We supply tools to stone fabricators and glaziers, whose crews still carry slabs and panes from rack to kitchen by hand.
We need a four-wheel hand dolly that carries one slab or pane on edge while two people walk with it, steadying, pushing and steering it by the piece.

1. Carry 340 kg. At turns and sills the whole load may come on one end of the dolly.
2. Take pieces from 12 to 65 mm thick.
3. Bring a piece 1,870 mm high, standing upright, through a doorway 2,030 mm high.
4. Roll at a walk (5 km/h), cross 20 mm sills, and turn in a corner under full load.
5. Grip the piece by hand, without tools, and stay gripped when let go. The piece must not slide along the dolly when pushed with 500 N. The dolly must survive the hardest that a strong hand can tighten it.
6. Do not chip, scratch or stain the piece, wherever in the opening it is set down.
7. Work in rain, wet stone slurry and grit. Splinters and screws on the floor must not stop it.
8. Stay within 620 mm long, 410 mm wide and 310 mm high in every state of use, so that it fits our customers' van racks.
9. Weigh no more than 12 kg, as one person carries it up stairs.
10. Wearing parts must be replaceable on site with hand tools, from general inch-size trade catalogues.
11. We expect to order 1,500 a year.

# The design

**What 340 kg on edge asks for**

The load is 340 × 9.81 = 3,335 N. On level ground four wheels share it. At a turn or sill the crew rocks the piece lengthwise and two wheels carry everything, so that case sizes wheels and axles. The second case is a strong hand on the grip, which I take as 10 N m.

The doorway leaves 2,030 − 1,870 = 160 mm for everything under the piece.

**Choices that shape the layout**

| Question | Chosen | Rejected, and why |
|---|---|---|
| Beam height | Axles pass through the beam, 12.7 mm above its middle; rail at 123.8 mm | Beam on top of the axles: rail at 176 mm, and the piece hits the door head. Axles through its middle: rail at 136.5 mm, and the piece can touch the door head over a sill |
| Steering | Four fixed wheels, rocked onto one axle to turn | Swivel castors under the beam: even 100 mm wheels put the rail above 166 mm |
| Tyres | Firm closed-cell foam | Air: a splinter stops the job |
| Grip | Screw | Toggle: needs a second adjustment for the 53 mm range of thickness |
| Track | Offset toward the fixed jaw | Equal short spacers: worst wheel 219 kg, not 200, and a 12 mm pane tips sooner, as it stands 65 mm inside the jaw-side wheels, not 86 |
| Posts | Bolted | Welded: heat pulls them out of square, and a bent one can't be replaced |

A single 63.5 mm square tube forms the beam. A fixed post stands on one side and a screw post on the other, with a 12.7 mm packing block under the screw post. With 3.2 mm of rubber on each post, the opening is 69.8 mm.

The wheelbase is 355.6 mm. It leaves 152 mm between the tyres, so the 63.5 mm posts can stand between them. The 114 mm wing handle turns outboard of the tyres whenever a piece is clamped. With a handhold 1.5 m from the middle, rocking the full load takes 3,335 × 178 / 1,500 = 396 N, shared by one person lifting and one pressing down.

**Wheels and axles under a rocked load**

A clamped piece stands against the fixed jaw, so long spacers (23.8 mm) go on that side and short ones (3.2 mm) on the other. The short ones keep the tyre 5.4 mm clear of a slab that fills the opening.

- A 65 mm slab puts 340 × 112.5 / 196.6 = 195 kg on a screw-side wheel; with the dolly's own weight, 200 kg. Filling the whole opening makes it 204 kg.
- I order 203 mm wheels for 227 kg rolling at 5 km/h.
- A 12 mm pane puts 196 kg (1.92 kN) on a jaw-side wheel, 78.4 mm from the middle of the beam's wall. The 15.83 mm axle sees 1,920 × 78.4 / 389 = 387 MPa. Mild steel bar would bend; 42CrMo4 at 30 HRC yields near 750 MPa. At the point of tipping one wheel bears 350 kg (3,434 N), and the axle sees 3,434 × 78.4 / 389 = 692 MPa. That is only 8% below, so I order the bar with a mill certificate for a yield of at least 750 MPa.

**A grip that a hand can set**

The screw is the stud of a bought 5/8-11 swivel levelling foot, whose base is the pad. It runs dry, since grease holds grit and stains stone. With torque ≈ 0.166 × diameter × force, an easy 4 N m gives 1.5 kN and 10 N m gives 3.8 kN. The foot is rated at 450 kg, or 4.4 kN. The lead angle of 3° is self-locking.

The post wall would hold only 1.4 turns of thread. A steel nut therefore sits inside the post, with 6.9 turns, and the clamp force presses its flange onto the wall. Its long nose guides the screw ahead of the thread. The pad withdraws 1.1 mm into a keyhole in the post's inner wall, so none of the opening is lost.

**Posts that stay upright**

Four 3/8 inch bolts, drawn to 5 kN each, hold both posts. They stand near the tubes' corners, so heads and nuts reach over the side walls and no inner sleeves are needed. The preload alone, before the bolts stretch further, resists tipping about the joint's lower edge up to 20 kN × 31 / 152 = 4.1 kN at the screw, just above the 3.8 kN. Posts 50 mm taller would cut that to 3.1 kN. At the upper bolt holes a post bends with 3,800 × 98.4 / 11,070 = 34 MPa.

**Rubber wherever the piece lands**

One rubber sheet runs the beam's full length, and its tongue runs over the packing block to 0.5 mm from the screw post's lining. That lining has the keyhole's outline, so the pad withdraws through it. A pane set down on the wrong side still stands on rubber and, held level, slides to the jaw without a step. The posts' top corners are bevelled back to their plugs.

**Materials and processes at 1,500 a year**

Stock tube, bar and sheet need only jigs and simple cutting dies.

| Piece | Material | Process and what it asks |
|---|---|---|
| Spine | 6061-T6 tube | Sawn; drilled and reamed through both walls in a box jig |
| Posts | 6061-T6 tube | Sawn, milled; all cuts open to a side or the top |
| Packing block | 6061-T6 flat bar | Sawn, drilled |
| Rail strip, linings of both posts | EPDM, adhesive-backed | Die-cut; flat outlines |
| Clamp nut | 11SMnPb30 | Turned, zinc plated; nose, guide and thread in one chucking |
| Handle | 6061-T6 | Milled from flat bar, tapped, anodised |
| Handle cap | ABS sheet | Die-cut |
| Axles | 42CrMo4 | Turned, ground, zinc plated |
| Spacers | 6061-T6 tube | Turned |

Bought: complete wheels with shielded bearings, levelling foot, collars, tube plugs, warning label and fasteners. There is no power, so there are no cables or hoses.

**Build and service**

1. Line both posts, and stick the warning label on the fixed one. Fit nut, foot, jam nut, handle and cap to the screw post.
2. Push the long bolts through the screw post, stack packing, spine and fixed post on them, and tighten.
3. Stick down the rail strip, which bridges spine and packing.
4. Add axles, spacers, wheels and collars, then the plugs.

A wheel comes off after one set screw. A new foot needs the handle and jam nut off and the screw post unbolted, as the stud is too long to come out between the posts.

**Check against the brief**

1. 340 kg: missed by the wheels once the piece leans. While the crew holds it upright, the worst wheel bears 200 of 227 kg by calculation. A 1,870 mm piece left to lean by 1° adds about 32 kg, which passes the rating. The wheels must be rated 350 kg rolling, as one bears everything at the point of tipping, and may weigh more. The supplier must confirm the rating.
2. Thickness: met, 0 to 69.8 mm.
3. Doorway: met, 36 mm to spare on a level floor. With one axle on a 20 mm sill the piece tilts by 3.2°. That takes 23 mm above this axle and 5.6 mm more for each 100 mm beyond it, so the 13 mm left clear a door head up to 230 mm deep; a long piece can touch a deeper one, so the buyer must tell us how deep they run. Axles through the beam's middle would leave only 0.5 mm.
4. Rolling, sills, turning: to be tested.
5. Grip: self-locking. At 1.5 kN and a wet friction of 0.2, two faces hold 600 N against 500; to be tested wet. Hardest tightening: missed. It holds by calculation with a dry thread, with little margin at the post joint, but a slippery thread can pass the foot's 4.4 kN; to be tested wet. Foot and post joint must be made to hold the force that this test shows. A shorter wing won't do: if an easy hand still gives the 500 / (2 × 0.2) = 1,250 N that the push asks for, a full one gives 2.5 × 1,250 = 3.1 kN dry, and passes the joint's 4.1 kN once friction falls by a quarter.
6. Piece protection: missed for a 12 mm pane set down against the screw post. It stands on the tongue alone, 0.7 mm beside the strip's long edge, and touches the beam's bare top edge once one end dips by 0.8°. The strip must be 3.2 mm wider on that side, to reach the beam's edge. The screw post is lined like the jaw, as its bare aluminium would mark a piece that rubs it. This costs 3.2 mm of opening. The rubber is to be tested: black EPDM can stain pale stone, and a full-weight 12 mm pane along the screw post presses the tongue with 4.6 MPa.
7. Punctures: met. Rain, slurry and grit: to be tested, as the bearings have shields only.
8. Size: met, 559 × 369 × 267 mm, clamp fully open and wing upright.
9. Mass: met, 10.2 kg summed. That is 0.7 kg over my own aim of 9.5; the firm foam costs it. The changes still open, stronger wheels included, may add 1.8 kg, no more.
10. Spares: met for foot and fasteners; to be confirmed for wheels, as many of this size are rated lower; rubber comes from sheet. Missed for the clamp nut, whose dry thread wears and which is made to drawing. Its thread must move into a bought 5/8-11 hex nut; how that is held has to be worked out.
11. Volume: suits these processes.

Weak spots that stay open, the last three still to be put to the buyer:

- If a slab slips under a hand's full force, the drag bends the screw with about 0.7 × 3.8 kN × 78 mm = 207 N m. First yield is near 137 N m, so the foot may need replacing. The stronger foot must bear this drag too, at the force that the wet test shows.
- A rocked dolly shoved sideways with half its load brings the outer bearing to about its static rating of 3.7 kN. The stronger wheels need bearings rated above that load.
- The handle stands outside the tyres and can catch a door frame.
- Shut to fully open takes 32 turns.
- A tall piece tips beyond about 4.5°, so the crew can never leave it. A warning label on the fixed post says so.

The model that follows doesn't yet have the stronger wheels, a foot and post joint for a slippery thread, a rail strip out to the beam's edge, or a bought nut for the clamp's thread. All four hold up its release, as do the buyer's answers.

design.py (build123d, millimetres) builds the pieces and their assembly, and ends with product, the parts list, where each made piece names the folder of its shop programs. Its other words: bodies: what moves as one, the first standing still; joins: how the copies of a body hold; joints: a tree, each at 0 in the pose drawn; holds_by: the pair that keeps a setting, or hand, or load; stops: copies that meet at the end of a range; rolls: how it runs on the floor; order: each copy with the way it comes from, and how far; show: about six seconds of the product at work; along: threaded on before the wire is fixed; carries: the load of its use; yearly: how many are made in a year; spec: the ratings, loads, sizes and flows of such a product; drives: what moves each axis; tools: tool points with their payload.

FILE: design.py
"""A four-wheel clamp dolly that carries stone slabs and glass panes on edge.

x runs along the axles from the fixed post to the screw post, y along the spine, z up from the floor.
"""
from math import cos, radians, sin, sqrt, tan

from build123d import *


INCH = 25.4
UP = (Align.CENTER, Align.CENTER, Align.MIN)
DOWN = (Align.CENTER, Align.CENTER, Align.MAX)
LEAD_IN = 0.5  # chamfer on bores, spigots and shaft ends
DRILL_POINT = 118

# Frame: 2-1/2 x 1/8 inch square tube
TUBE = 2.5 * INCH
TUBE_WALL = INCH / 8
TUBE_CORNER = 0.8
SPINE_LENGTH = 20.25 * INCH
WHEELBASE = 14 * INCH
END_HOLE_SPACING = 18 * INCH
POST_LENGTH = 7.5 * INCH
POST_BEVEL = 2.2  # each top corner is taken back so far, to the plug's round corner, so that it can't chip a pane
POST_BEVEL_LEAN = 30  # degrees from upright
PACKING = INCH / 2  # gives the opening of 2-3/4 inches
BOLT_SPACING = 1.75 * INCH  # heads and nuts reach over the posts' side walls, which carry their load
BOLT_HOLE = 25 / 64 * INCH
SCREW_BELOW_TOP = 1.5 * INCH
KEYHOLE_D = 2.125 * INCH  # the pad withdraws into it
KEYHOLE_SLOT = 1.625 * INCH
KEYHOLE_CORNER = 5

# Rubber on the rail and on both posts
RUBBER = INCH / 8
RUBBER_CORNER = 1.5
STRIP_WIDTH = 2.25 * INCH
TONGUE_WIDTH = TUBE  # a tongue of the strip covers the packing block
TONGUE_GAP = 0.5  # to the screw post's lining, far less than the thinnest pane
LINING_WIDTH = STRIP_WIDTH
SCREW_LINING_WIDTH = 2.375 * INCH  # leaves ribs beside the keyhole as wide as the rubber is thick
LINING_LENGTH = 4.75 * INCH
LINING_BELOW_TOP = 1.5

# Warning label on the fixed post: across, high, thick
LABEL = (2 * INCH, 3 * INCH, 0.25)

# Ribbed plug for 2-1/2 inch square tube
PLUG_WIDTH = 62
PLUG_HEAD = 5.5
PLUG_CORNER = 3
PLUG_DEPTH = 11
PLUG_RIBS = 3
PLUG_RIB = 1
PLUG_RIB_PITCH = 3.2
PLUG_RIB_REACH = 1.6  # as pressed in; free, the ribs stand 0.6 further out
PLUG_SKIN = 2

# Flat-free wheel 8 x 3.00-4, bought complete. Its tyre is one casting of firm closed-cell polyurethane, 0.5 g/cm3
# Two bead cords cast into the tyre hold it on the rim
TYRE_D = 8 * INCH
TYRE_WIDTH = 3.25 * INCH  # over the bulge of the sidewalls
TREAD_CROWN = 130
TYRE_SHOULDER = 16
SIDEWALL_DROP = 1  # from the bulge to the edge of the rim's recess
TYRE_SEAM = (1.5, 0.2)  # width and height of the mould seam

# Its rim: two dishes back to back, 4 inch seat
RIM_SHEET = 1.52  # 16 gauge
RIM_SEAT_D = 4 * INCH
RIM_FLANGE_D = 123
RIM_HALF_WIDTH = 1.5 * INCH
SEAT_TAPER = 5
SEAT_FROM, SEAT_TO = 15, 28
FLANGE_KNEE = (60, 31)  # radius and height at which the flange turns up into its lip
WEB_INNER_R, WEB_OUTER_R = 30, 39
BOSS_R, BOSS_RISE = 23, 4
DISH_RADII = (3, 6, 10, 12, 3.5, 5.5)  # on the tyre's side, from the boss outward

# Its hub: the standard 2-1/4 inch offset hub, long side inboard
HUB_D = 1.5 * INCH
HUB_LENGTH = 2.25 * INCH
HUB_OUT = 6.5  # its outer end, from the wheel's middle plane

# Its two flanged bearings, 5/8 x 1-3/8 inch
BEARING_BORE = 5 / 8 * INCH
BEARING_D = 1.375 * INCH
BEARING_FLANGE_D = 1.5 * INCH
BEARING_FLANGE = 1.6
BEARING_DEPTH = 9.5
INNER_RING_D = 7 / 8 * INCH
INNER_RING_PROUD = 0.8
RACE_D = 24  # pitch circle of the balls
RACE_BALL = 4.8
SHIELD_D = 31
SHIELD_SINK = 0.6

# Axles
AXLE_HOLE = BEARING_BORE
AXLE_RISE = INCH / 2  # above the spine's middle: it lowers the rail, so that a piece clears the door head over a sill
AXLE_D = 15.83
AXLE_GROOVE = (7.2, 0.6)  # width and depth, under each collar's set screw
SPACER_D = 7 / 8 * INCH
SPACER_BORE = 16.1
LONG_SPACER = 15 / 16 * INCH
SHORT_SPACER = INCH / 8  # keeps the tyre clear of the thickest slab
COLLAR_D = 1.125 * INCH
COLLAR_WIDTH = INCH / 2
END_PLAY = 0.3  # between collar and bearing
COLLAR_CLOCK = 140  # its set screw, from straight up

# Unified fasteners: diameter, pitch
UNC_10 = (0.19 * INCH, INCH / 24)
UNC_5_16 = (5 / 16 * INCH, INCH / 18)
UNC_3_8 = (3 / 8 * INCH, INCH / 16)
UNC_5_8 = (5 / 8 * INCH, INCH / 11)
BOLT_LENGTH = 8.5 * INCH
BOLT_THREAD = 1.25 * INCH
BOLT_AF = 9 / 16 * INCH
BOLT_HEAD = 15 / 64 * INCH
NUT_HEIGHT = 21 / 64 * INCH
JAM_NUT_AF = 15 / 16 * INCH
JAM_NUT_HEIGHT = 35 / 64 * INCH
BUTTON_LENGTH = INCH / 2
BUTTON_HEAD = (9.2, 2.6, INCH / 8)  # across, high, key
SET_SCREW_LENGTH = INCH / 4
SET_SCREW_KEY = 5 / 32 * INCH

# Clamp nut, inside the screw post
CLAMP_NUT_D = 2 * INCH  # bears close to the post's side walls
CLAMP_NUT_FLANGE = 3 / 8 * INCH
CLAMP_NUT_LENGTH = 38.5
CLAMP_NUT_THREAD = 5 / 8 * INCH
NOSE_D = INCH
GUIDE_BORE = 16.1  # in the nose: it backs the screw's crests against a side load
STOP_RECESS = (19, 3.6)  # across and deep: the screw's collar stops on its floor, with the pad's back 0.4 off the nose
PILOT_HOLE = 3 / 4 * INCH
PILOT_D = 18.95
BUTTON_HOLE = 5.2
BUTTON_SPACING = 1.25 * INCH

# Clamp screw: the stud of a 5/8-11 swivel levelling foot, bought with its pad. Measured from the centre of its ball
BALL_D = 12.6
NECK_D = 3 / 8 * INCH
STOP_D = 18.5  # the collar in front of the hexagon
STOP_FROM, STOP_AT = 14.5, 16.5
HEX_AF = 9 / 16 * INCH
HEX_D = 15.8  # over its round corners
HEX_TO = 35
RELIEF_D = INCH / 2
THREAD_FROM = 43
THREAD_LENGTH = 4.625 * INCH
THREAD_CHAMFER = 1.6
SWIVEL = 10  # degrees each way

# Pad: the foot's solid base with its rubber face. Measured from that face
PAD_D = 50
PAD_RIM = 15
PAD_HEIGHT = 23.5
PAD_TOP_D = 26
PAD_EDGE = 2  # on the rim; its flat back has a sharp edge
PAD_DRAFT = 1
BALL_HEIGHT = 11  # within 1 of the pad's centre of gravity, so that it doesn't droop
SOCKET_BORE = INCH / 2
SOCKET_SNAP = 0.4  # a side, by which the socket closes over the ball
FACING_D = 44
FACING = 2.5
FACING_PROUD = 1.5
FACING_GROOVES = (6.5, 10.5, 14.5, 18.5)
FACING_GROOVE = (0.9, 0.7)  # radius and depth

# Wing handle
HANDLE_SPAN = 4.5 * INCH
HANDLE_WIDTH = 1.25 * INCH
HANDLE_THICK = 5 / 8 * INCH
WING_WIDTH = 5 / 8 * INCH
HANDLE_FLANK = 18  # degrees, from the hub down to each wing
HUB_CROWN, WAIST_R, TIP_R = 42, 30, 7
HANDLE_EDGE = 1
HANDLE_HOLE = 17 / 32 * INCH
HANDLE_HOLE_SPACING = 1.75 * INCH
HANDLE_CLOCK = 33

# The stuck-on cap over the screw's end
CAP_D = INCH
CAP_THICK = 1.5
CAP_RECESS_D = 25.8
CAP_GAP = 0.5  # to the screw's end

# Places
AXLE_Z = TYRE_D / 2
SPINE_Z = AXLE_Z - AXLE_RISE
POST_FOOT_Z = SPINE_Z - TUBE / 2
POST_TOP_Z = POST_FOOT_Z + POST_LENGTH
RAIL_Z = SPINE_Z + TUBE / 2 + RUBBER
SCREW_Z = POST_TOP_Z - SCREW_BELOW_TOP
FIXED_POST_X = -TUBE
SCREW_POST_X = TUBE + PACKING
JAW_X = -TUBE / 2 + RUBBER
THROAT_X = SCREW_POST_X - TUBE / 2 - RUBBER  # the face of the screw post's lining
PANE = INCH / 2
PAD_X = JAW_X + PANE
BALL_X = PAD_X + BALL_HEIGHT
CLAMP_NUT_X = SCREW_POST_X + TUBE / 2 - CLAMP_NUT_LENGTH
FLANGE_TO = CLAMP_NUT_LENGTH - TUBE_WALL
GUIDE_TO = CLAMP_NUT_LENGTH - CLAMP_NUT_THREAD
BACK_OFF = CLAMP_NUT_X + STOP_RECESS[1] - STOP_AT - BALL_X  # to the open stop, where the pad lies 1.1 inside the post
SCREW_LENGTH = THREAD_FROM + THREAD_LENGTH
HANDLE_THREAD = HANDLE_THICK - CAP_THICK
HANDLE_X = BALL_X + SCREW_LENGTH + CAP_GAP - HANDLE_THREAD
RING_PROUD = BEARING_FLANGE + INNER_RING_PROUD
WHEEL_IN = HUB_LENGTH - HUB_OUT + RING_PROUD
WHEEL_OUT = HUB_OUT + RING_PROUD + END_PLAY
# The track is offset toward the fixed post, against which the slab stands.
WHEEL_X = (-(TUBE / 2 + LONG_SPACER + WHEEL_IN), TUBE / 2 + SHORT_SPACER + WHEEL_IN)
AXLE_LENGTH = WHEEL_X[1] - WHEEL_X[0] + 2 * (WHEEL_OUT + COLLAR_WIDTH)
AXLE_Y = (-WHEELBASE / 2, WHEELBASE / 2)
BOLT_PATTERN = [(a * BOLT_SPACING / 2, b * BOLT_SPACING / 2) for a in (-1, 1) for b in (-1, 1)]


def rounded_path(corners, radii):
    """Straights through the corners, each inner corner rounded by its own radius."""
    points = [Vector(*p) for p in corners]
    with BuildLine() as path:
        start = points[0]
        for before, corner, after, radius in zip(points, points[1:], points[2:], radii):
            back, on = (before - corner).normalized(), (after - corner).normalized()
            reach = radius / tan(radians(back.get_angle(on)) / 2)
            Line(start, corner + back * reach)
            start = corner + on * reach
            if radius:
                TangentArc(corner + back * reach, start, tangent=-back)
        Line(start, points[-1])
    return path.wire()


def point_length(diameter):
    return diameter / 2 / tan(radians(DRILL_POINT / 2))


def tube_section():
    with BuildSketch() as section:
        RectangleRounded(TUBE, TUBE, TUBE_CORNER)
        Rectangle(TUBE - 2 * TUBE_WALL, TUBE - 2 * TUBE_WALL, mode=Mode.SUBTRACT)
    return section.sketch


def hexagon(across_flats, height):
    """A nut or bolt head on z = 0, its corners chamfered on both sides."""
    flat, corner = across_flats / 2, across_flats / sqrt(3)
    drop = (corner - flat) * tan(radians(30))
    with BuildPart() as head:
        with BuildSketch():
            RegularPolygon(corner, 6)
        extrude(amount=height)
        with BuildSketch(Plane.XZ):
            Polygon((0, 0), (flat * 0.96, 0), (corner * 1.02, drop * 1.4), (corner * 1.02, height - drop * 1.4),
                    (flat * 0.96, height), (0, height), align=None)
        revolve(axis=Axis.Z, mode=Mode.INTERSECT)
    return head.part


# ---------------------------------------------------------------- frame

def make_spine():
    with BuildPart() as spine:
        with BuildSketch(Plane.XZ):
            add(tube_section())
        extrude(amount=SPINE_LENGTH / 2, both=True)
        with BuildSketch(Plane.YZ):
            with Locations([(y, AXLE_RISE) for y in AXLE_Y]):
                Circle(AXLE_HOLE / 2)
            with GridLocations(END_HOLE_SPACING, 0, 2, 1):
                Circle(AXLE_HOLE / 2)
        extrude(amount=TUBE, both=True, mode=Mode.SUBTRACT)
        sides = spine.faces().filter_by(Axis.X).sort_by(Axis.X)
        chamfer([hole.edge() for side in (sides[0], sides[-1]) for hole in side.inner_wires()], LEAD_IN)
        with BuildSketch(Plane.YZ):
            with Locations(BOLT_PATTERN):
                Circle(BOLT_HOLE / 2)
        extrude(amount=TUBE, both=True, mode=Mode.SUBTRACT)
    return spine.part


def make_fixed_post():
    """Origin: the middle of the bolt pattern."""
    with BuildPart() as post:
        with BuildSketch(Plane.XY.offset(-TUBE / 2)):
            add(tube_section())
        extrude(amount=POST_LENGTH)
        corner, top = TUBE / sqrt(2), POST_LENGTH - TUBE / 2
        with BuildSketch(*[Plane.XZ.rotated((0, 0, diagonal)) for diagonal in range(45, 360, 90)]):
            Polygon((corner - POST_BEVEL, top), (corner, top - POST_BEVEL / tan(radians(POST_BEVEL_LEAN))), (corner, top), align=None)
        extrude(amount=TUBE_WALL, both=True, mode=Mode.SUBTRACT)
        with BuildSketch(Plane.YZ):
            with Locations(BOLT_PATTERN):
                Circle(BOLT_HOLE / 2)
        extrude(amount=TUBE, both=True, mode=Mode.SUBTRACT)
    return post.part


def keyhole_outline():
    """About the screw's axis, open toward +y: the round for the pad, and a slot with rounded corners up to the post's top."""
    slot, top, flare = KEYHOLE_SLOT / 2, SCREW_BELOW_TOP, KEYHOLE_SLOT / 2 + KEYHOLE_CORNER
    with BuildSketch() as keyhole:
        Circle(KEYHOLE_D / 2)
        Rectangle(2 * slot, top, align=(Align.CENTER, Align.MIN))
        with Locations((0, top)):
            Rectangle(2 * flare + 2, TUBE_WALL, align=(Align.CENTER, Align.MIN))
        fillet([v for v in keyhole.vertices() if abs(abs(v.X) - slot) < 1e-6 and v.Y > 0], KEYHOLE_CORNER)
    return keyhole.sketch


def make_screw_post():
    with BuildPart() as post:
        add(make_fixed_post())
        inner_wall = Plane.YZ.offset(-TUBE / 2).shift_origin((-TUBE / 2, 0, SCREW_Z - SPINE_Z))
        with BuildSketch(inner_wall):
            add(keyhole_outline())
        extrude(amount=TUBE_WALL, mode=Mode.SUBTRACT)
        with Locations(inner_wall.offset(TUBE)):
            Hole(PILOT_HOLE / 2, TUBE_WALL)
            with GridLocations(BUTTON_SPACING, 0, 2, 1):
                Hole(BUTTON_HOLE / 2, TUBE_WALL)
    return post.part


def make_packing_block():
    """Stands the screw post off the spine, to give the full opening"""
    with BuildPart() as block:
        Box(TUBE, TUBE, PACKING, align=UP)
        with Locations(BOLT_PATTERN):
            Hole(BOLT_HOLE / 2)
    return block.part


def strip_corners():
    """The strip along the spine, with its tongue toward the screw post."""
    half = [(-STRIP_WIDTH / 2, -SPINE_LENGTH / 2), (STRIP_WIDTH / 2, -SPINE_LENGTH / 2),
            (STRIP_WIDTH / 2, -TONGUE_WIDTH / 2), (THROAT_X - TONGUE_GAP, -TONGUE_WIDTH / 2)]
    return half + [(x, -y) for x, y in reversed(half)]


def make_rail_strip():
    """One level sheet from jaw to screw post: wherever a pane is set down, it stands on rubber and, held level, slides to the jaw over no step."""
    with BuildPart() as strip:
        with BuildSketch() as outline:
            Polygon(*strip_corners(), align=None)
            fillet(outline.vertices(), RUBBER_CORNER)
        extrude(amount=RUBBER)
    return strip.part


def make_jaw_lining():
    with BuildPart() as lining:
        with BuildSketch():
            RectangleRounded(LINING_WIDTH, LINING_LENGTH, RUBBER_CORNER)
        extrude(amount=RUBBER)
    return lining.part


def make_screw_post_lining():
    """Cut out like the post's keyhole, so that the pad withdraws through it. Origin: on the screw's axis."""
    with BuildPart() as lining:
        with BuildSketch():
            with Locations((0, SCREW_BELOW_TOP - LINING_BELOW_TOP - LINING_LENGTH / 2)):
                RectangleRounded(SCREW_LINING_WIDTH, LINING_LENGTH, RUBBER_CORNER)
        extrude(amount=RUBBER)
        with BuildSketch():
            add(keyhole_outline())
        extrude(amount=RUBBER, mode=Mode.SUBTRACT)
    return lining.part


# ---------------------------------------------------------------- wheels

def dish_corners():
    """The dish's side toward the tyre, as radius and height: boss, web, bowl, bead seat, flange, lip."""
    seat = RIM_SEAT_D / 2
    return [(HUB_D / 2, BOSS_RISE), (BOSS_R, BOSS_RISE), (WEB_INNER_R, 0), (WEB_OUTER_R, 0),
            (seat - (SEAT_TO - SEAT_FROM) * tan(radians(SEAT_TAPER)), SEAT_FROM), (seat, SEAT_TO),
            FLANGE_KNEE, (RIM_FLANGE_D / 2, RIM_HALF_WIDTH)]


def make_rim():
    """Two dishes welded back to back on the hub tube. Origin: the wheel's middle plane."""
    *corners, knee, lip = (Vector(*corner) for corner in dish_corners())
    untrimmed = rounded_path([*corners, knee, lip + (lip - knee) / 2], DISH_RADII)
    with BuildPart() as rim:
        with BuildSketch(Plane.XZ):
            add(Face(untrimmed.offset_2d(RIM_SHEET, side=Side.LEFT)))
            split(bisect_by=Plane.XZ.offset(-RIM_HALF_WIDTH), keep=Keep.TOP)
            mirror(about=Plane.XZ)
            with Locations((BEARING_D / 2, HUB_OUT)):
                Rectangle((HUB_D - BEARING_D) / 2, HUB_LENGTH, align=(Align.MIN, Align.MAX))
        revolve(axis=Axis.Z)
    return rim.part


def tyre_section():
    """As it sits on the rim: bore, rim recess, sidewall, shoulder and crowned tread."""
    *_, seat, knee, lip = dish_corners()
    side, tread = TYRE_WIDTH / 2, TYRE_D / 2 - TYRE_SEAM[1]
    # The shoulder is tangent to the crown and to the plane of the bulge.
    between = TREAD_CROWN - TYRE_SHOULDER
    shoulder_z = side - TYRE_SHOULDER
    rise = sqrt(between ** 2 - shoulder_z ** 2)
    bulge = (tread - TREAD_CROWN + rise, side)
    tread_edge = (tread - TREAD_CROWN + rise * TREAD_CROWN / between, shoulder_z * TREAD_CROWN / between)
    recess_z = side - SIDEWALL_DROP
    recess = (knee[0] + (lip[0] - knee[0]) * (recess_z - knee[1]) / (lip[1] - knee[1]), recess_z)
    bore = [(seat[0] - SEAT_TO * tan(radians(SEAT_TAPER)), 0), seat, knee, recess]
    with BuildSketch() as section:
        with BuildLine():
            add(rounded_path(bore, DISH_RADII[-2:]))
            TangentArc(bulge, recess, tangent=(-1, 0))
            TangentArc(bulge, tread_edge, tangent=(1, 0))
            TangentArc((tread, 0), tread_edge, tangent=(0, 1))
            Line((tread, 0), bore[0])
        make_face()
        mirror(about=Plane.XZ)
    return section.sketch


def make_tyre():
    width, height = TYRE_SEAM
    with BuildPart() as tyre:
        with BuildSketch(Plane.XZ):
            add(tyre_section())
            with Locations((TYRE_D / 2, 0)):
                Trapezoid(width, 2 * height, 45, rotation=-90, align=(Align.CENTER, Align.MAX))
        revolve(axis=Axis.Z)
    return tyre.part


def make_bearing_outer():
    """Outer ring, balls and shields. Origin: the underside of the flange."""
    with BuildPart() as ring:
        Cylinder(BEARING_D / 2, BEARING_DEPTH, align=DOWN)
        Cylinder(BEARING_FLANGE_D / 2, BEARING_FLANGE, align=UP)
        rims = ring.edges().filter_by(GeomType.CIRCLE).sort_by(Axis.Z)
        chamfer([rims[0], rims[-1]], LEAD_IN)
        with Locations((0, 0, BEARING_FLANGE)):
            CounterBoreHole(INNER_RING_D / 2 + 0.05, SHIELD_D / 2, SHIELD_SINK)
        with Locations((0, 0, (BEARING_FLANGE - BEARING_DEPTH) / 2)):
            Torus(RACE_D / 2, RACE_BALL / 2)
    return ring.part


def make_bearing_inner():
    with BuildPart() as ring:
        with Locations((0, 0, RING_PROUD)):
            Cylinder(INNER_RING_D / 2, BEARING_DEPTH + RING_PROUD, align=DOWN)
        Hole(BEARING_BORE / 2)
        chamfer(ring.edges().filter_by(GeomType.CIRCLE).group_by(SortBy.RADIUS)[0], 0.3)
        with Locations((0, 0, (BEARING_FLANGE - BEARING_DEPTH) / 2)):
            Torus(RACE_D / 2, RACE_BALL / 2 + 0.05, mode=Mode.SUBTRACT)
    return ring.part


def make_axle():
    """Stands still in bearings of 5/8 inch bore. The grooves keep a collar on even if its set screw slackens."""
    width, depth = AXLE_GROOVE
    with BuildPart() as axle:
        Cylinder(AXLE_D / 2, AXLE_LENGTH, align=UP)
        chamfer(axle.edges().filter_by(GeomType.CIRCLE), 2 * LEAD_IN)
        with BuildSketch(Plane.XZ):
            with Locations([(AXLE_D / 2, z) for z in (COLLAR_WIDTH / 2, AXLE_LENGTH - COLLAR_WIDTH / 2)]):
                Rectangle(2 * depth, width)
        revolve(axis=Axis.Z, mode=Mode.SUBTRACT)
    return axle.part


def spacer(length):
    with BuildPart() as sleeve:
        Cylinder(SPACER_D / 2, length, align=UP)
        Hole(SPACER_BORE / 2)
        chamfer(sleeve.edges().filter_by(GeomType.CIRCLE), LEAD_IN)
    return sleeve.part


def make_long_spacer():
    return spacer(LONG_SPACER)


def make_short_spacer():
    return spacer(SHORT_SPACER)


# ---------------------------------------------------------------- clamp

def make_clamp_nut():
    """The flange bears on the inside of the post's outer wall, and the pilot stands in that wall.
    The nose guides the screw, and holds the withdrawn pad square. Origin: the nose's tip."""
    across, deep = STOP_RECESS
    with BuildPart() as nut:
        Cylinder(NOSE_D / 2, FLANGE_TO, align=UP)
        with Locations((0, 0, FLANGE_TO)):
            Cylinder(CLAMP_NUT_D / 2, CLAMP_NUT_FLANGE, align=DOWN)
            Cylinder(PILOT_D / 2, TUBE_WALL, align=UP)
        rims = nut.edges().filter_by(GeomType.CIRCLE)
        chamfer([*rims.group_by(SortBy.RADIUS)[-1], rims.sort_by(Axis.Z)[0], rims.sort_by(Axis.Z)[-1]], LEAD_IN)
        Hole(UNC_5_8[0] / 2)
        Cylinder(GUIDE_BORE / 2, GUIDE_TO, align=UP, mode=Mode.SUBTRACT)
        Cylinder(across / 2, deep, align=UP, mode=Mode.SUBTRACT)
        floor = nut.edges().filter_by(GeomType.CIRCLE).filter_by_position(Axis.Z, deep - LEAD_IN, deep + LEAD_IN)
        chamfer(floor.sort_by(SortBy.RADIUS)[0], LEAD_IN)
        with GridLocations(BUTTON_SPACING, 0, 2, 1):
            Hole(UNC_10[0] / 2)
    return nut.part


def make_clamp_screw():
    """Origin: the centre of the ball."""
    neck, stop, corner, relief, crest = NECK_D / 2, STOP_D / 2, HEX_D / 2, RELIEF_D / 2, UNC_5_8[0] / 2
    ball_end = (neck, sqrt(BALL_D ** 2 - NECK_D ** 2) / 2)
    with BuildPart() as screw:
        with BuildSketch(Plane.XZ):
            with BuildLine():
                TangentArc((0, -BALL_D / 2), ball_end, tangent=(1, 0))
                Polyline(ball_end, (neck, STOP_FROM), (stop, STOP_FROM), (stop, STOP_AT), (corner, STOP_AT),
                         (corner, HEX_TO - corner + relief), (relief, HEX_TO), (relief, THREAD_FROM),
                         (crest, THREAD_FROM + THREAD_CHAMFER), (crest, SCREW_LENGTH - THREAD_CHAMFER),
                         (crest - THREAD_CHAMFER, SCREW_LENGTH), (0, SCREW_LENGTH), (0, -BALL_D / 2))
            make_face()
        revolve(axis=Axis.Z)
        with BuildSketch(Plane.XY.offset(STOP_AT)):
            Circle(HEX_AF)
            RegularPolygon(HEX_AF / 2, 6, major_radius=False, mode=Mode.SUBTRACT)
        extrude(amount=HEX_TO - STOP_AT, mode=Mode.SUBTRACT)
    return screw.part


def make_pad():
    """Snapped over the screw's ball, whose neck meets the mouth at full swivel. Tilted so far, it still clears the keyhole."""
    rim = PAD_D / 2 - (PAD_RIM - FACING_PROUD) * tan(radians(PAD_DRAFT))
    lip = BALL_D / 2 - SOCKET_SNAP
    lip_height = BALL_HEIGHT + sqrt(SOCKET_BORE ** 2 / 4 - lip ** 2)
    mouth = NECK_D / 2 / cos(radians(SWIVEL)) + (PAD_HEIGHT - BALL_HEIGHT) * tan(radians(SWIVEL))
    with BuildPart() as pad:
        with BuildSketch(Plane.XZ) as section:
            Polygon((0, FACING_PROUD), (PAD_D / 2, FACING_PROUD), (rim, PAD_RIM), (PAD_TOP_D / 2, PAD_HEIGHT), (0, PAD_HEIGHT), align=None)
            fillet([v for v in section.vertices() if v.X > PAD_TOP_D / 2 + PAD_EDGE], PAD_EDGE)
            with Locations((0, BALL_HEIGHT)):
                Circle(SOCKET_BORE / 2, mode=Mode.SUBTRACT)
            Polygon((0, lip_height), (lip, lip_height), (mouth, PAD_HEIGHT), (0, PAD_HEIGHT), align=None, mode=Mode.SUBTRACT)
        revolve(axis=Axis.Z)
        Cylinder(FACING_D / 2, FACING, align=UP, mode=Mode.SUBTRACT)
    return pad.part


def make_pad_facing():
    """Bonded over its whole back."""
    radius, depth = FACING_GROOVE
    with BuildPart() as facing:
        with BuildSketch(Plane.XZ):
            Rectangle(FACING_D / 2, FACING, align=Align.MIN)
            with Locations([(r, depth - radius) for r in FACING_GROOVES]):
                Circle(radius, mode=Mode.SUBTRACT)
        revolve(axis=Axis.Z)
    return facing.part


def handle_outline():
    tip, wing = HANDLE_SPAN / 2, WING_WIDTH / 2
    apex = HANDLE_WIDTH / 2 + HUB_CROWN * (1 / cos(radians(HANDLE_FLANK)) - 1)
    waist = (apex - wing) / tan(radians(HANDLE_FLANK))
    half = [(-tip, 0), (-tip, wing), (-waist, wing), (0, apex), (waist, wing), (tip, wing), (tip, 0)]
    with BuildSketch() as outline:
        with BuildLine():
            add(rounded_path(half, (TIP_R, WAIST_R, HUB_CROWN, WAIST_R, TIP_R)))
            Line(half[-1], half[0])
        make_face()
        mirror(about=Plane.XZ)
    return outline.sketch


def make_handle():
    """Tapped 5/8-11 UNC, screwed on with thread locker, and locked by the jam nut at 40 N m, four times a hand's full torque."""
    with BuildPart() as handle:
        with BuildSketch():
            add(handle_outline())
        extrude(amount=HANDLE_THICK)
        ends = handle.faces().filter_by(Axis.Z)
        fillet([edge for face in ends for edge in face.edges()], HANDLE_EDGE)
        with Locations((0, 0, HANDLE_THICK)):
            CounterBoreHole(UNC_5_8[0] / 2, CAP_RECESS_D / 2, CAP_THICK)
            with GridLocations(HANDLE_HOLE_SPACING, 0, 2, 1):
                CounterSinkHole(HANDLE_HOLE / 2, HANDLE_HOLE / 2 + LEAD_IN, counter_sink_angle=90)
    return handle.part


def make_handle_cap():
    with BuildPart() as cap:
        Cylinder(CAP_D / 2, CAP_THICK, align=UP)
    return cap.part


# ---------------------------------------------------------------- bought parts

def make_warning_label():
    with BuildPart() as label:
        Box(*LABEL, align=UP)
    return label.part


def make_post_plug():
    inside = TUBE - 2 * TUBE_WALL
    sleeve = inside - 2 * PLUG_RIB_REACH
    with BuildPart() as plug:
        with BuildSketch():
            RectangleRounded(PLUG_WIDTH, PLUG_WIDTH, PLUG_CORNER)
        extrude(amount=PLUG_HEAD)
        fillet(plug.faces().sort_by(Axis.Z)[-1].edges(), PLUG_CORNER - 0.5)
        with BuildSketch():
            RectangleRounded(sleeve, sleeve, PLUG_CORNER)
        extrude(amount=-PLUG_DEPTH)
        with BuildSketch(*[Plane.XY.offset(-PLUG_RIB_PITCH * (k + 1)) for k in range(PLUG_RIBS)]):
            RectangleRounded(inside, inside, PLUG_CORNER)
        extrude(amount=PLUG_RIB)
        Box(sleeve - 2 * PLUG_SKIN, sleeve - 2 * PLUG_SKIN, PLUG_DEPTH, align=DOWN, mode=Mode.SUBTRACT)
    return plug.part


def make_post_bolt():
    with BuildPart() as bolt:
        Cylinder(UNC_3_8[0] / 2, BOLT_LENGTH, align=DOWN)
        chamfer(bolt.edges().sort_by(Axis.Z)[0], 2 * LEAD_IN)
        add(hexagon(BOLT_AF, BOLT_HEAD))
    return bolt.part


def make_post_nut():
    with BuildPart() as nut:
        add(hexagon(BOLT_AF, NUT_HEIGHT))
        Hole(UNC_3_8[0] / 2)
    return nut.part


def make_jam_nut():
    with BuildPart() as nut:
        add(hexagon(JAM_NUT_AF, JAM_NUT_HEIGHT))
        Hole(UNC_5_8[0] / 2)
    return nut.part


def make_button_screw():
    shank, (across, high, key) = UNC_10[0] / 2, BUTTON_HEAD
    with BuildPart() as screw:
        with BuildSketch(Plane.XZ):
            with BuildLine():
                Polyline((across / 4, high), (0, high), (0, -BUTTON_LENGTH), (shank - LEAD_IN, -BUTTON_LENGTH),
                         (shank, LEAD_IN - BUTTON_LENGTH), (shank, 0), (across / 2, 0), (across / 2, LEAD_IN))
                RadiusArc((across / 2, LEAD_IN), (across / 4, high), -across / 2)
            make_face()
        revolve(axis=Axis.Z)
        with BuildSketch(Plane.XY.offset(high)):
            RegularPolygon(key / 2, 6, major_radius=False)
        extrude(amount=-0.7 * high, mode=Mode.SUBTRACT)
    return screw.part


def make_collar():
    with BuildPart() as collar:
        Cylinder(COLLAR_D / 2, COLLAR_WIDTH, align=UP)
        Hole(BEARING_BORE / 2)
        chamfer(collar.edges().filter_by(GeomType.CIRCLE), 0.7)
        with BuildSketch(Plane.YZ):
            with Locations((0, COLLAR_WIDTH / 2)):
                Circle(UNC_5_16[0] / 2)
        extrude(amount=COLLAR_D, mode=Mode.SUBTRACT)
    return collar.part


def make_set_screw():
    """Origin: its point."""
    with BuildPart() as screw:
        Cylinder(UNC_5_16[0] / 2, SET_SCREW_LENGTH, align=UP)
        chamfer(screw.edges().sort_by(Axis.Z)[0], 1.6)
        with BuildSketch(Plane.XY.offset(SET_SCREW_LENGTH)):
            RegularPolygon(SET_SCREW_KEY / 2, 6, major_radius=False)
        extrude(amount=-SET_SCREW_LENGTH / 2, mode=Mode.SUBTRACT)
    return screw.part


def along_x(x, y, z, way=1, clock=0):
    """A place whose z runs along the axles, toward +x or -x; its x lies along the spine, turned by clock."""
    return Pos(x, y, z) * Rot(clock, 0, 0) * Location(Plane((0, 0, 0), x_dir=(0, 1, 0), z_dir=(way, 0, 0)))


# Each wheel: name, x, y, and the way that is outboard.
WHEELS = [(f"{end} {side} wheel", x, y, way) for end, y in zip(("front", "rear"), AXLE_Y)
          for side, x, way in zip(("jaw-side", "screw-side"), WHEEL_X, (-1, 1))]

if __name__ == "__main__":
    FLIP = Rot(180, 0, 0)
    wheels = [along_x(x, y, AXLE_Z, way, COLLAR_CLOCK + 90) for _, x, y, way in WHEELS]
    bearings = [wheel * seat for wheel in wheels for seat in (Pos(0, 0, HUB_OUT), Pos(0, 0, HUB_OUT - HUB_LENGTH) * FLIP)]
    collars = [wheel * Pos(0, 0, WHEEL_OUT) for wheel in wheels]
    handle = along_x(HANDLE_X, 0, SCREW_Z, 1, HANDLE_CLOCK)
    rim, tyre = make_rim(), make_tyre()
    outer, inner = make_bearing_outer(), make_bearing_inner()
    axle, long_spacer, short_spacer = make_axle(), make_long_spacer(), make_short_spacer()
    collar, set_screw, plug = make_collar(), make_set_screw(), make_post_plug()
    bolt, nut, button = make_post_bolt(), make_post_nut(), make_button_screw()
    assembly = Compound(children=[
        Pos(0, 0, SPINE_Z) * make_spine(),  # Spine-1
        Pos(FIXED_POST_X, 0, SPINE_Z) * make_fixed_post(),  # Fixed post-1
        Pos(SCREW_POST_X, 0, SPINE_Z) * make_screw_post(),  # Screw post-1
        along_x(TUBE / 2, 0, SPINE_Z) * make_packing_block(),  # Packing block-1
        Pos(0, 0, RAIL_Z - RUBBER) * make_rail_strip(),  # Rail strip-1
        along_x(-TUBE / 2, 0, POST_TOP_Z - LINING_BELOW_TOP - LINING_LENGTH / 2) * make_jaw_lining(),  # Jaw lining-1
        along_x(THROAT_X, 0, SCREW_Z) * make_screw_post_lining(),  # Screw post lining-1
        along_x(FIXED_POST_X - TUBE / 2, 0, POST_TOP_Z - LINING_BELOW_TOP - LINING_LENGTH / 2, -1) * make_warning_label(),  # Warning label-1
        *[Pos(x, 0, POST_TOP_Z) * plug for x in (FIXED_POST_X, SCREW_POST_X)],  # Post plug
        *[along_x(SCREW_POST_X + TUBE / 2, y, SPINE_Z + z) * bolt for y, z in BOLT_PATTERN],  # Post bolt
        *[along_x(FIXED_POST_X - TUBE / 2, y, SPINE_Z + z, -1) * nut for y, z in BOLT_PATTERN],  # Post nut
        along_x(CLAMP_NUT_X, 0, SCREW_Z) * make_clamp_nut(),  # Clamp nut-1
        *[along_x(SCREW_POST_X + TUBE / 2, side * BUTTON_SPACING / 2, SCREW_Z) * button for side in (-1, 1)],  # Button screw
        along_x(BALL_X, 0, SCREW_Z, 1, HANDLE_CLOCK) * make_clamp_screw(),  # Clamp screw-1
        along_x(PAD_X, 0, SCREW_Z) * make_pad(),  # Pad-1
        along_x(PAD_X, 0, SCREW_Z) * make_pad_facing(),  # Pad facing-1
        along_x(HANDLE_X - JAM_NUT_HEIGHT, 0, SCREW_Z) * make_jam_nut(),  # Jam nut-1
        handle * make_handle(),  # Handle-1
        handle * Pos(0, 0, HANDLE_THREAD) * make_handle_cap(),  # Handle cap-1
        *[along_x(WHEEL_X[0] - WHEEL_OUT - COLLAR_WIDTH, y, AXLE_Z) * axle for y in AXLE_Y],  # Axle
        *[along_x(-TUBE / 2, y, AXLE_Z, -1) * long_spacer for y in AXLE_Y],  # Long spacer
        *[along_x(TUBE / 2, y, AXLE_Z) * short_spacer for y in AXLE_Y],  # Short spacer
        *[wheel * rim for wheel in wheels],  # Rim
        *[wheel * tyre for wheel in wheels],  # Tyre
        *[place * outer for place in bearings],  # Bearing outer
        *[place * inner for place in bearings],  # Bearing inner
        *[place * collar for place in collars],  # Collar
        *[place * Pos(AXLE_D / 2 - AXLE_GROOVE[1], 0, COLLAR_WIDTH / 2) * Rot(0, 90, 0) * set_screw for place in collars],  # Set screw
    ])


def thread(size, male, start, end):
    return {"male": male, "d": size[0], "pitch": size[1], "from": list(start), "to": list(end)}


def copies(name, *numbers):
    return [f"{name}-{k}" for k in numbers]


def put(names, way, travel):
    return {"put": names, "from": list(way), "travel": travel}


def turning_parts(k):
    """What turns of wheel k."""
    return [f"Rim-{k}", f"Tyre-{k}", *copies("Bearing outer", 2 * k - 1, 2 * k)]


ALUMINIUM = "aluminium 6061-T6"
WHEEL = ("heavy-duty flat-free wheel 8 x 3.00-4, smooth grey polyurethane tyre of 0.5 g/cm3 on a steel rim, 2-1/4 inch offset hub, "
         "5/8 inch shielded precision bearings of 3.7 kN static, 227 kg (500 lb) rolling at 5 km/h, 340 kg at rest")
FOOT = "swivel levelling foot 5/8-11 UNC x 4-5/8, grade 5 stud, PVC base 50 with rubber pad, 450 kg"
TURN = 360 / UNC_5_8[1]  # degrees of the handle for one millimetre
OPEN, SHUT = BACK_OFF * TURN, -PANE * TURN
SET_SCREW_WAY = (0, -sin(radians(COLLAR_CLOCK)), cos(radians(COLLAR_CLOCK)))
RATED_KG = 340
RATED_LOAD = round(RATED_KG * 9.81)
# Thread and ball run dry, as grease holds grit and stains stone: a hand's full 10 N m gives this, the usual 4 N m 1500.
CLAMP_FORCE = 3800

product = {
    "name": "Slab and glass dolly",
    "yearly": 1500,
    "pieces": {
        "Spine": {"folder": "spine", "material": ALUMINIUM, "finish": "aluminium"},
        "Fixed post": {"folder": "fixed_post", "material": ALUMINIUM, "finish": "aluminium"},
        "Screw post": {"folder": "screw_post", "material": ALUMINIUM, "finish": "aluminium"},
        "Packing block": {"folder": "packing_block", "material": ALUMINIUM, "finish": "aluminium"},
        "Rail strip": {"folder": "rail_strip", "material": "rubber EPDM", "finish": "black rubber"},
        "Jaw lining": {"folder": "jaw_lining", "material": "rubber EPDM", "finish": "black rubber"},
        "Screw post lining": {"folder": "screw_post_lining", "material": "rubber EPDM", "finish": "black rubber"},
        "Clamp nut": {"folder": "clamp_nut", "material": "free-cutting steel 11SMnPb30", "finish": "zinc steel", "threads": [
            thread(UNC_5_8, False, (0, 0, GUIDE_TO), (0, 0, CLAMP_NUT_LENGTH)),
            *[thread(UNC_10, False, (x, 0, FLANGE_TO - CLAMP_NUT_FLANGE), (x, 0, FLANGE_TO)) for x in (-BUTTON_SPACING / 2, BUTTON_SPACING / 2)]]},
        "Handle": {"folder": "handle", "material": ALUMINIUM, "finish": "#d79a1e anodised aluminium",
                   "threads": [thread(UNC_5_8, False, (0, 0, 0), (0, 0, HANDLE_THREAD))]},
        "Handle cap": {"folder": "handle_cap", "material": "ABS", "finish": "black plastic"},
        # Quenched and tempered bar of 30 HRC: rocked onto one axle, the rated load bends it with 400 MPa.
        "Axle": {"folder": "axle", "material": "alloy steel 42CrMo4", "finish": "zinc steel"},
        "Long spacer": {"folder": "long_spacer", "material": ALUMINIUM, "finish": "aluminium"},
        "Short spacer": {"folder": "short_spacer", "material": ALUMINIUM, "finish": "aluminium"},
        "Clamp screw": {"bought": FOOT, "material": "steel", "finish": "zinc steel", "grams": 200,
                        "threads": [thread(UNC_5_8, True, (0, 0, THREAD_FROM), (0, 0, SCREW_LENGTH))]},
        "Pad": {"bought": FOOT, "material": "PVC", "finish": "#48474a plastic", "grams": 45},
        "Pad facing": {"bought": FOOT, "material": "rubber EPDM", "finish": "black rubber", "grams": 4},
        "Rim": {"bought": WHEEL, "material": "steel", "finish": "#e9e4d2 paint", "grams": 510},
        "Tyre": {"bought": WHEEL, "material": "polyurethane", "finish": "#a9a8ad rubber", "grams": 891},
        "Bearing outer": {"bought": WHEEL, "material": "steel", "finish": "steel", "grams": 42},
        "Bearing inner": {"bought": WHEEL, "material": "steel", "finish": "steel", "grams": 17},
        "Post plug": {"bought": "ribbed tube end plug for 2-1/2 inch square tube, 1/8 wall", "material": "polyethylene",
                      "finish": "black plastic", "grams": 25},
        "Warning label": {"bought": "laminated vinyl label 2 x 3 inch, adhesive-backed, printed 'Tips over: never let go of a standing piece'",
                          "material": "PVC", "finish": "#f2c21c plastic", "grams": 1.4},
        "Post bolt": {"bought": "hex bolt 3/8-16 UNC x 8-1/2, grade 5", "material": "steel", "finish": "zinc steel", "grams": 125,
                      "threads": [thread(UNC_3_8, True, (0, 0, BOLT_THREAD - BOLT_LENGTH), (0, 0, -BOLT_LENGTH))]},
        "Post nut": {"bought": "all-metal hex lock nut 3/8-16 UNC", "material": "steel", "finish": "zinc steel", "grams": 7,
                     "threads": [thread(UNC_3_8, False, (0, 0, 0), (0, 0, NUT_HEIGHT))]},
        "Jam nut": {"bought": "hex nut 5/8-11 UNC", "material": "steel", "finish": "zinc steel", "grams": 33,
                    "threads": [thread(UNC_5_8, False, (0, 0, 0), (0, 0, JAM_NUT_HEIGHT))]},
        # Drawn to 2.5 N m. They keep the clamp nut from turning, and from rocking when a slab slips and drags the pad along.
        "Button screw": {"bought": "button head socket screw 10-24 UNC x 1/2, alloy steel ASTM F835, zinc plated and baked, with locking patch",
                         "material": "steel", "finish": "zinc steel",
                         "grams": 2.5, "threads": [thread(UNC_10, True, (0, 0, 0), (0, 0, -BUTTON_LENGTH))]},
        "Collar": {"bought": "shaft collar 5/8 inch, set-screw type", "material": "steel", "finish": "zinc steel", "grams": 41,
                   "threads": [thread(UNC_5_16, False, (BEARING_BORE / 2, 0, COLLAR_WIDTH / 2), (COLLAR_D / 2, 0, COLLAR_WIDTH / 2))]},
        "Set screw": {"bought": "socket set screw 5/16-18 UNC x 1/4, cup point", "material": "steel", "finish": "blackened steel", "grams": 2,
                      "threads": [thread(UNC_5_16, True, (0, 0, 0), (0, 0, SET_SCREW_LENGTH))]},
    },
    "bodies": {
        "frame": ["Spine-1"],
        **{name: turning_parts(k) for k, (name, *_) in enumerate(WHEELS, 1)},
        "screw": ["Clamp screw-1", "Jam nut-1", "Handle-1", "Handle cap-1"],
        "pad": ["Pad-1", "Pad facing-1"],
    },
    "joins": [
        ["Rail strip-1", "Spine-1", "glue"],
        ["Rail strip-1", "Packing block-1", "glue"],
        ["Jaw lining-1", "Fixed post-1", "glue"],
        ["Screw post lining-1", "Screw post-1", "glue"],
        ["Warning label-1", "Fixed post-1", "glue"],
        ["Post plug-1", "Fixed post-1", "press"],
        ["Post plug-2", "Screw post-1", "press"],
        ["Handle cap-1", "Handle-1", "glue"],
    ],
    "joints": [
        *[{"name": name, "type": "hinge", "on": "frame", "moves": name, "at": [x, y, AXLE_Z], "axis": [1, 0, 0]} for name, x, y, _ in WHEELS],
        {"name": "clamp", "type": "screw", "on": "frame", "moves": "screw", "at": [CLAMP_NUT_X, 0, SCREW_Z], "axis": [1, 0, 0],
         "pitch": UNC_5_8[1], "range": [SHUT, OPEN]},
        # The pad is balanced on its ball, and the slab sets it square.
        {"name": "swivel", "type": "ball", "on": "screw", "moves": "pad", "at": [BALL_X, 0, SCREW_Z], "axis": [1, 0, 0],
         "range": [-SWIVEL, SWIVEL], "holds_by": "load"},
    ],
    "stops": [
        {"joint": "clamp", "at": SHUT, "between": ["Pad facing-1", "Jaw lining-1"]},
        {"joint": "clamp", "at": OPEN, "between": ["Clamp screw-1", "Clamp nut-1"]},
    ],
    "rolls": {"along": [0, 1, 0], "wheels": [[name, f"Tyre-{k}"] for k, (name, *_) in enumerate(WHEELS, 1)]},
    "order": [
        {"group": "jaw post", "steps": [{"put": ["Fixed post-1"]}, put(["Jaw lining-1"], (1, 0, 0), 15),
                                       put(["Warning label-1"], (-1, 0, 0), 15)]},
        {"put": ["Screw post-1"]},
        put(["Screw post lining-1"], (-1, 0, 0), 15),
        put(["Clamp nut-1"], (-1, 0, 0), 80),
        put(copies("Button screw", 1, 2), (1, 0, 0), 25),
        put(["Clamp screw-1", "Pad-1", "Pad facing-1"], (-1, 0, 0), 130),
        put(["Jam nut-1"], (1, 0, 0), 40),
        put(["Handle-1"], (1, 0, 0), 25),
        put(["Handle cap-1"], (1, 0, 0), 15),
        # The bolts go in first, and locate packing, spine and fixed post as these are stacked on them.
        put(copies("Post bolt", 1, 2, 3, 4), (1, 0, 0), BOLT_LENGTH + 10),
        put(["Packing block-1"], (-1, 0, 0), 170),
        put(["Spine-1"], (-1, 0, 0), 160),
        put(["@jaw post"], (-1, 0, 0), 90),
        put(copies("Post nut", 1, 2, 3, 4), (-1, 0, 0), 25),
        # The strip bridges spine and packing, so it is stuck down once these are bolted tight, with its edge along the jaw's lining.
        {"put": ["Rail strip-1"], "path": [[0, 0, 15], [0, -SPINE_LENGTH - 10, 0]]},
        put(copies("Axle", 1, 2), (-1, 0, 0), 160),
        put(copies("Long spacer", 1, 2), (-1, 0, 0), 110),
        put(copies("Short spacer", 1, 2), (1, 0, 0), 80),
        *[put(turning_parts(k) + copies("Bearing inner", 2 * k - 1, 2 * k), (way, 0, 0), 90) for k, (*_, way) in enumerate(WHEELS, 1)],
        *[put([f"Collar-{k}"], (way, 0, 0), 50) for k, (*_, way) in enumerate(WHEELS, 1)],
        *[{"put": [f"Set screw-{k}"], "path": [[10 * v for v in SET_SCREW_WAY], [45 * way, 0, 0]]} for k, (*_, way) in enumerate(WHEELS, 1)],
        put(copies("Post plug", 1, 2), (0, 0, 1), 25),
    ],
    "show": [
        {"move": {"clamp": OPEN}, "seconds": 1.6},
        {"move": {"clamp": OPEN / 4}, "seconds": 1.2},
        {"move": {"swivel.tilt": 0.8 * SWIVEL}, "seconds": 0.3},
        {"move": {"clamp": 0, "swivel.tilt": 0}, "seconds": 0.8},
        {"move": {"roll": -600}, "seconds": 1.4},
        {"move": {"roll": 0}, "seconds": 1.4},
    ],
    "drives": [],  # pushed and clamped by hand: it has no motor, cable or board
    "tools": [{"on": "Rail strip-1", "at": [JAW_X + PANE / 2, 0, RAIL_Z], "payload_kg": RATED_KG}],
    "carries": [{"on": ["Rail strip-1"], "newtons": RATED_LOAD}],
    "spec": {
        "grams": 9500,
        "size": [559, 310, 248],  # the width over the handle, the height without the plugs
        # The rated load stands midway; over one axle when the dolly is rocked to turn it, as a pane or as the thickest slab;
        # or on the strip's tongue, when a pane is set down along the screw post.
        "loads": [*[{"on": "Rail strip-1", "newtons": RATED_LOAD, "way": [0, 0, -1], "at": [x, y, RAIL_Z]} for x, y in (
                      (JAW_X + PANE / 2, 0), (JAW_X + PANE / 2, AXLE_Y[0]), ((JAW_X + THROAT_X) / 2, AXLE_Y[0]), (THROAT_X - PANE / 2, 0))],
                  {"on": "Jaw lining-1", "newtons": CLAMP_FORCE, "way": [-1, 0, 0], "at": [JAW_X, 0, SCREW_Z]},
                  {"on": "Pad facing-1", "newtons": CLAMP_FORCE, "way": [1, 0, 0], "at": [PAD_X, 0, SCREW_Z]}],
    },
}
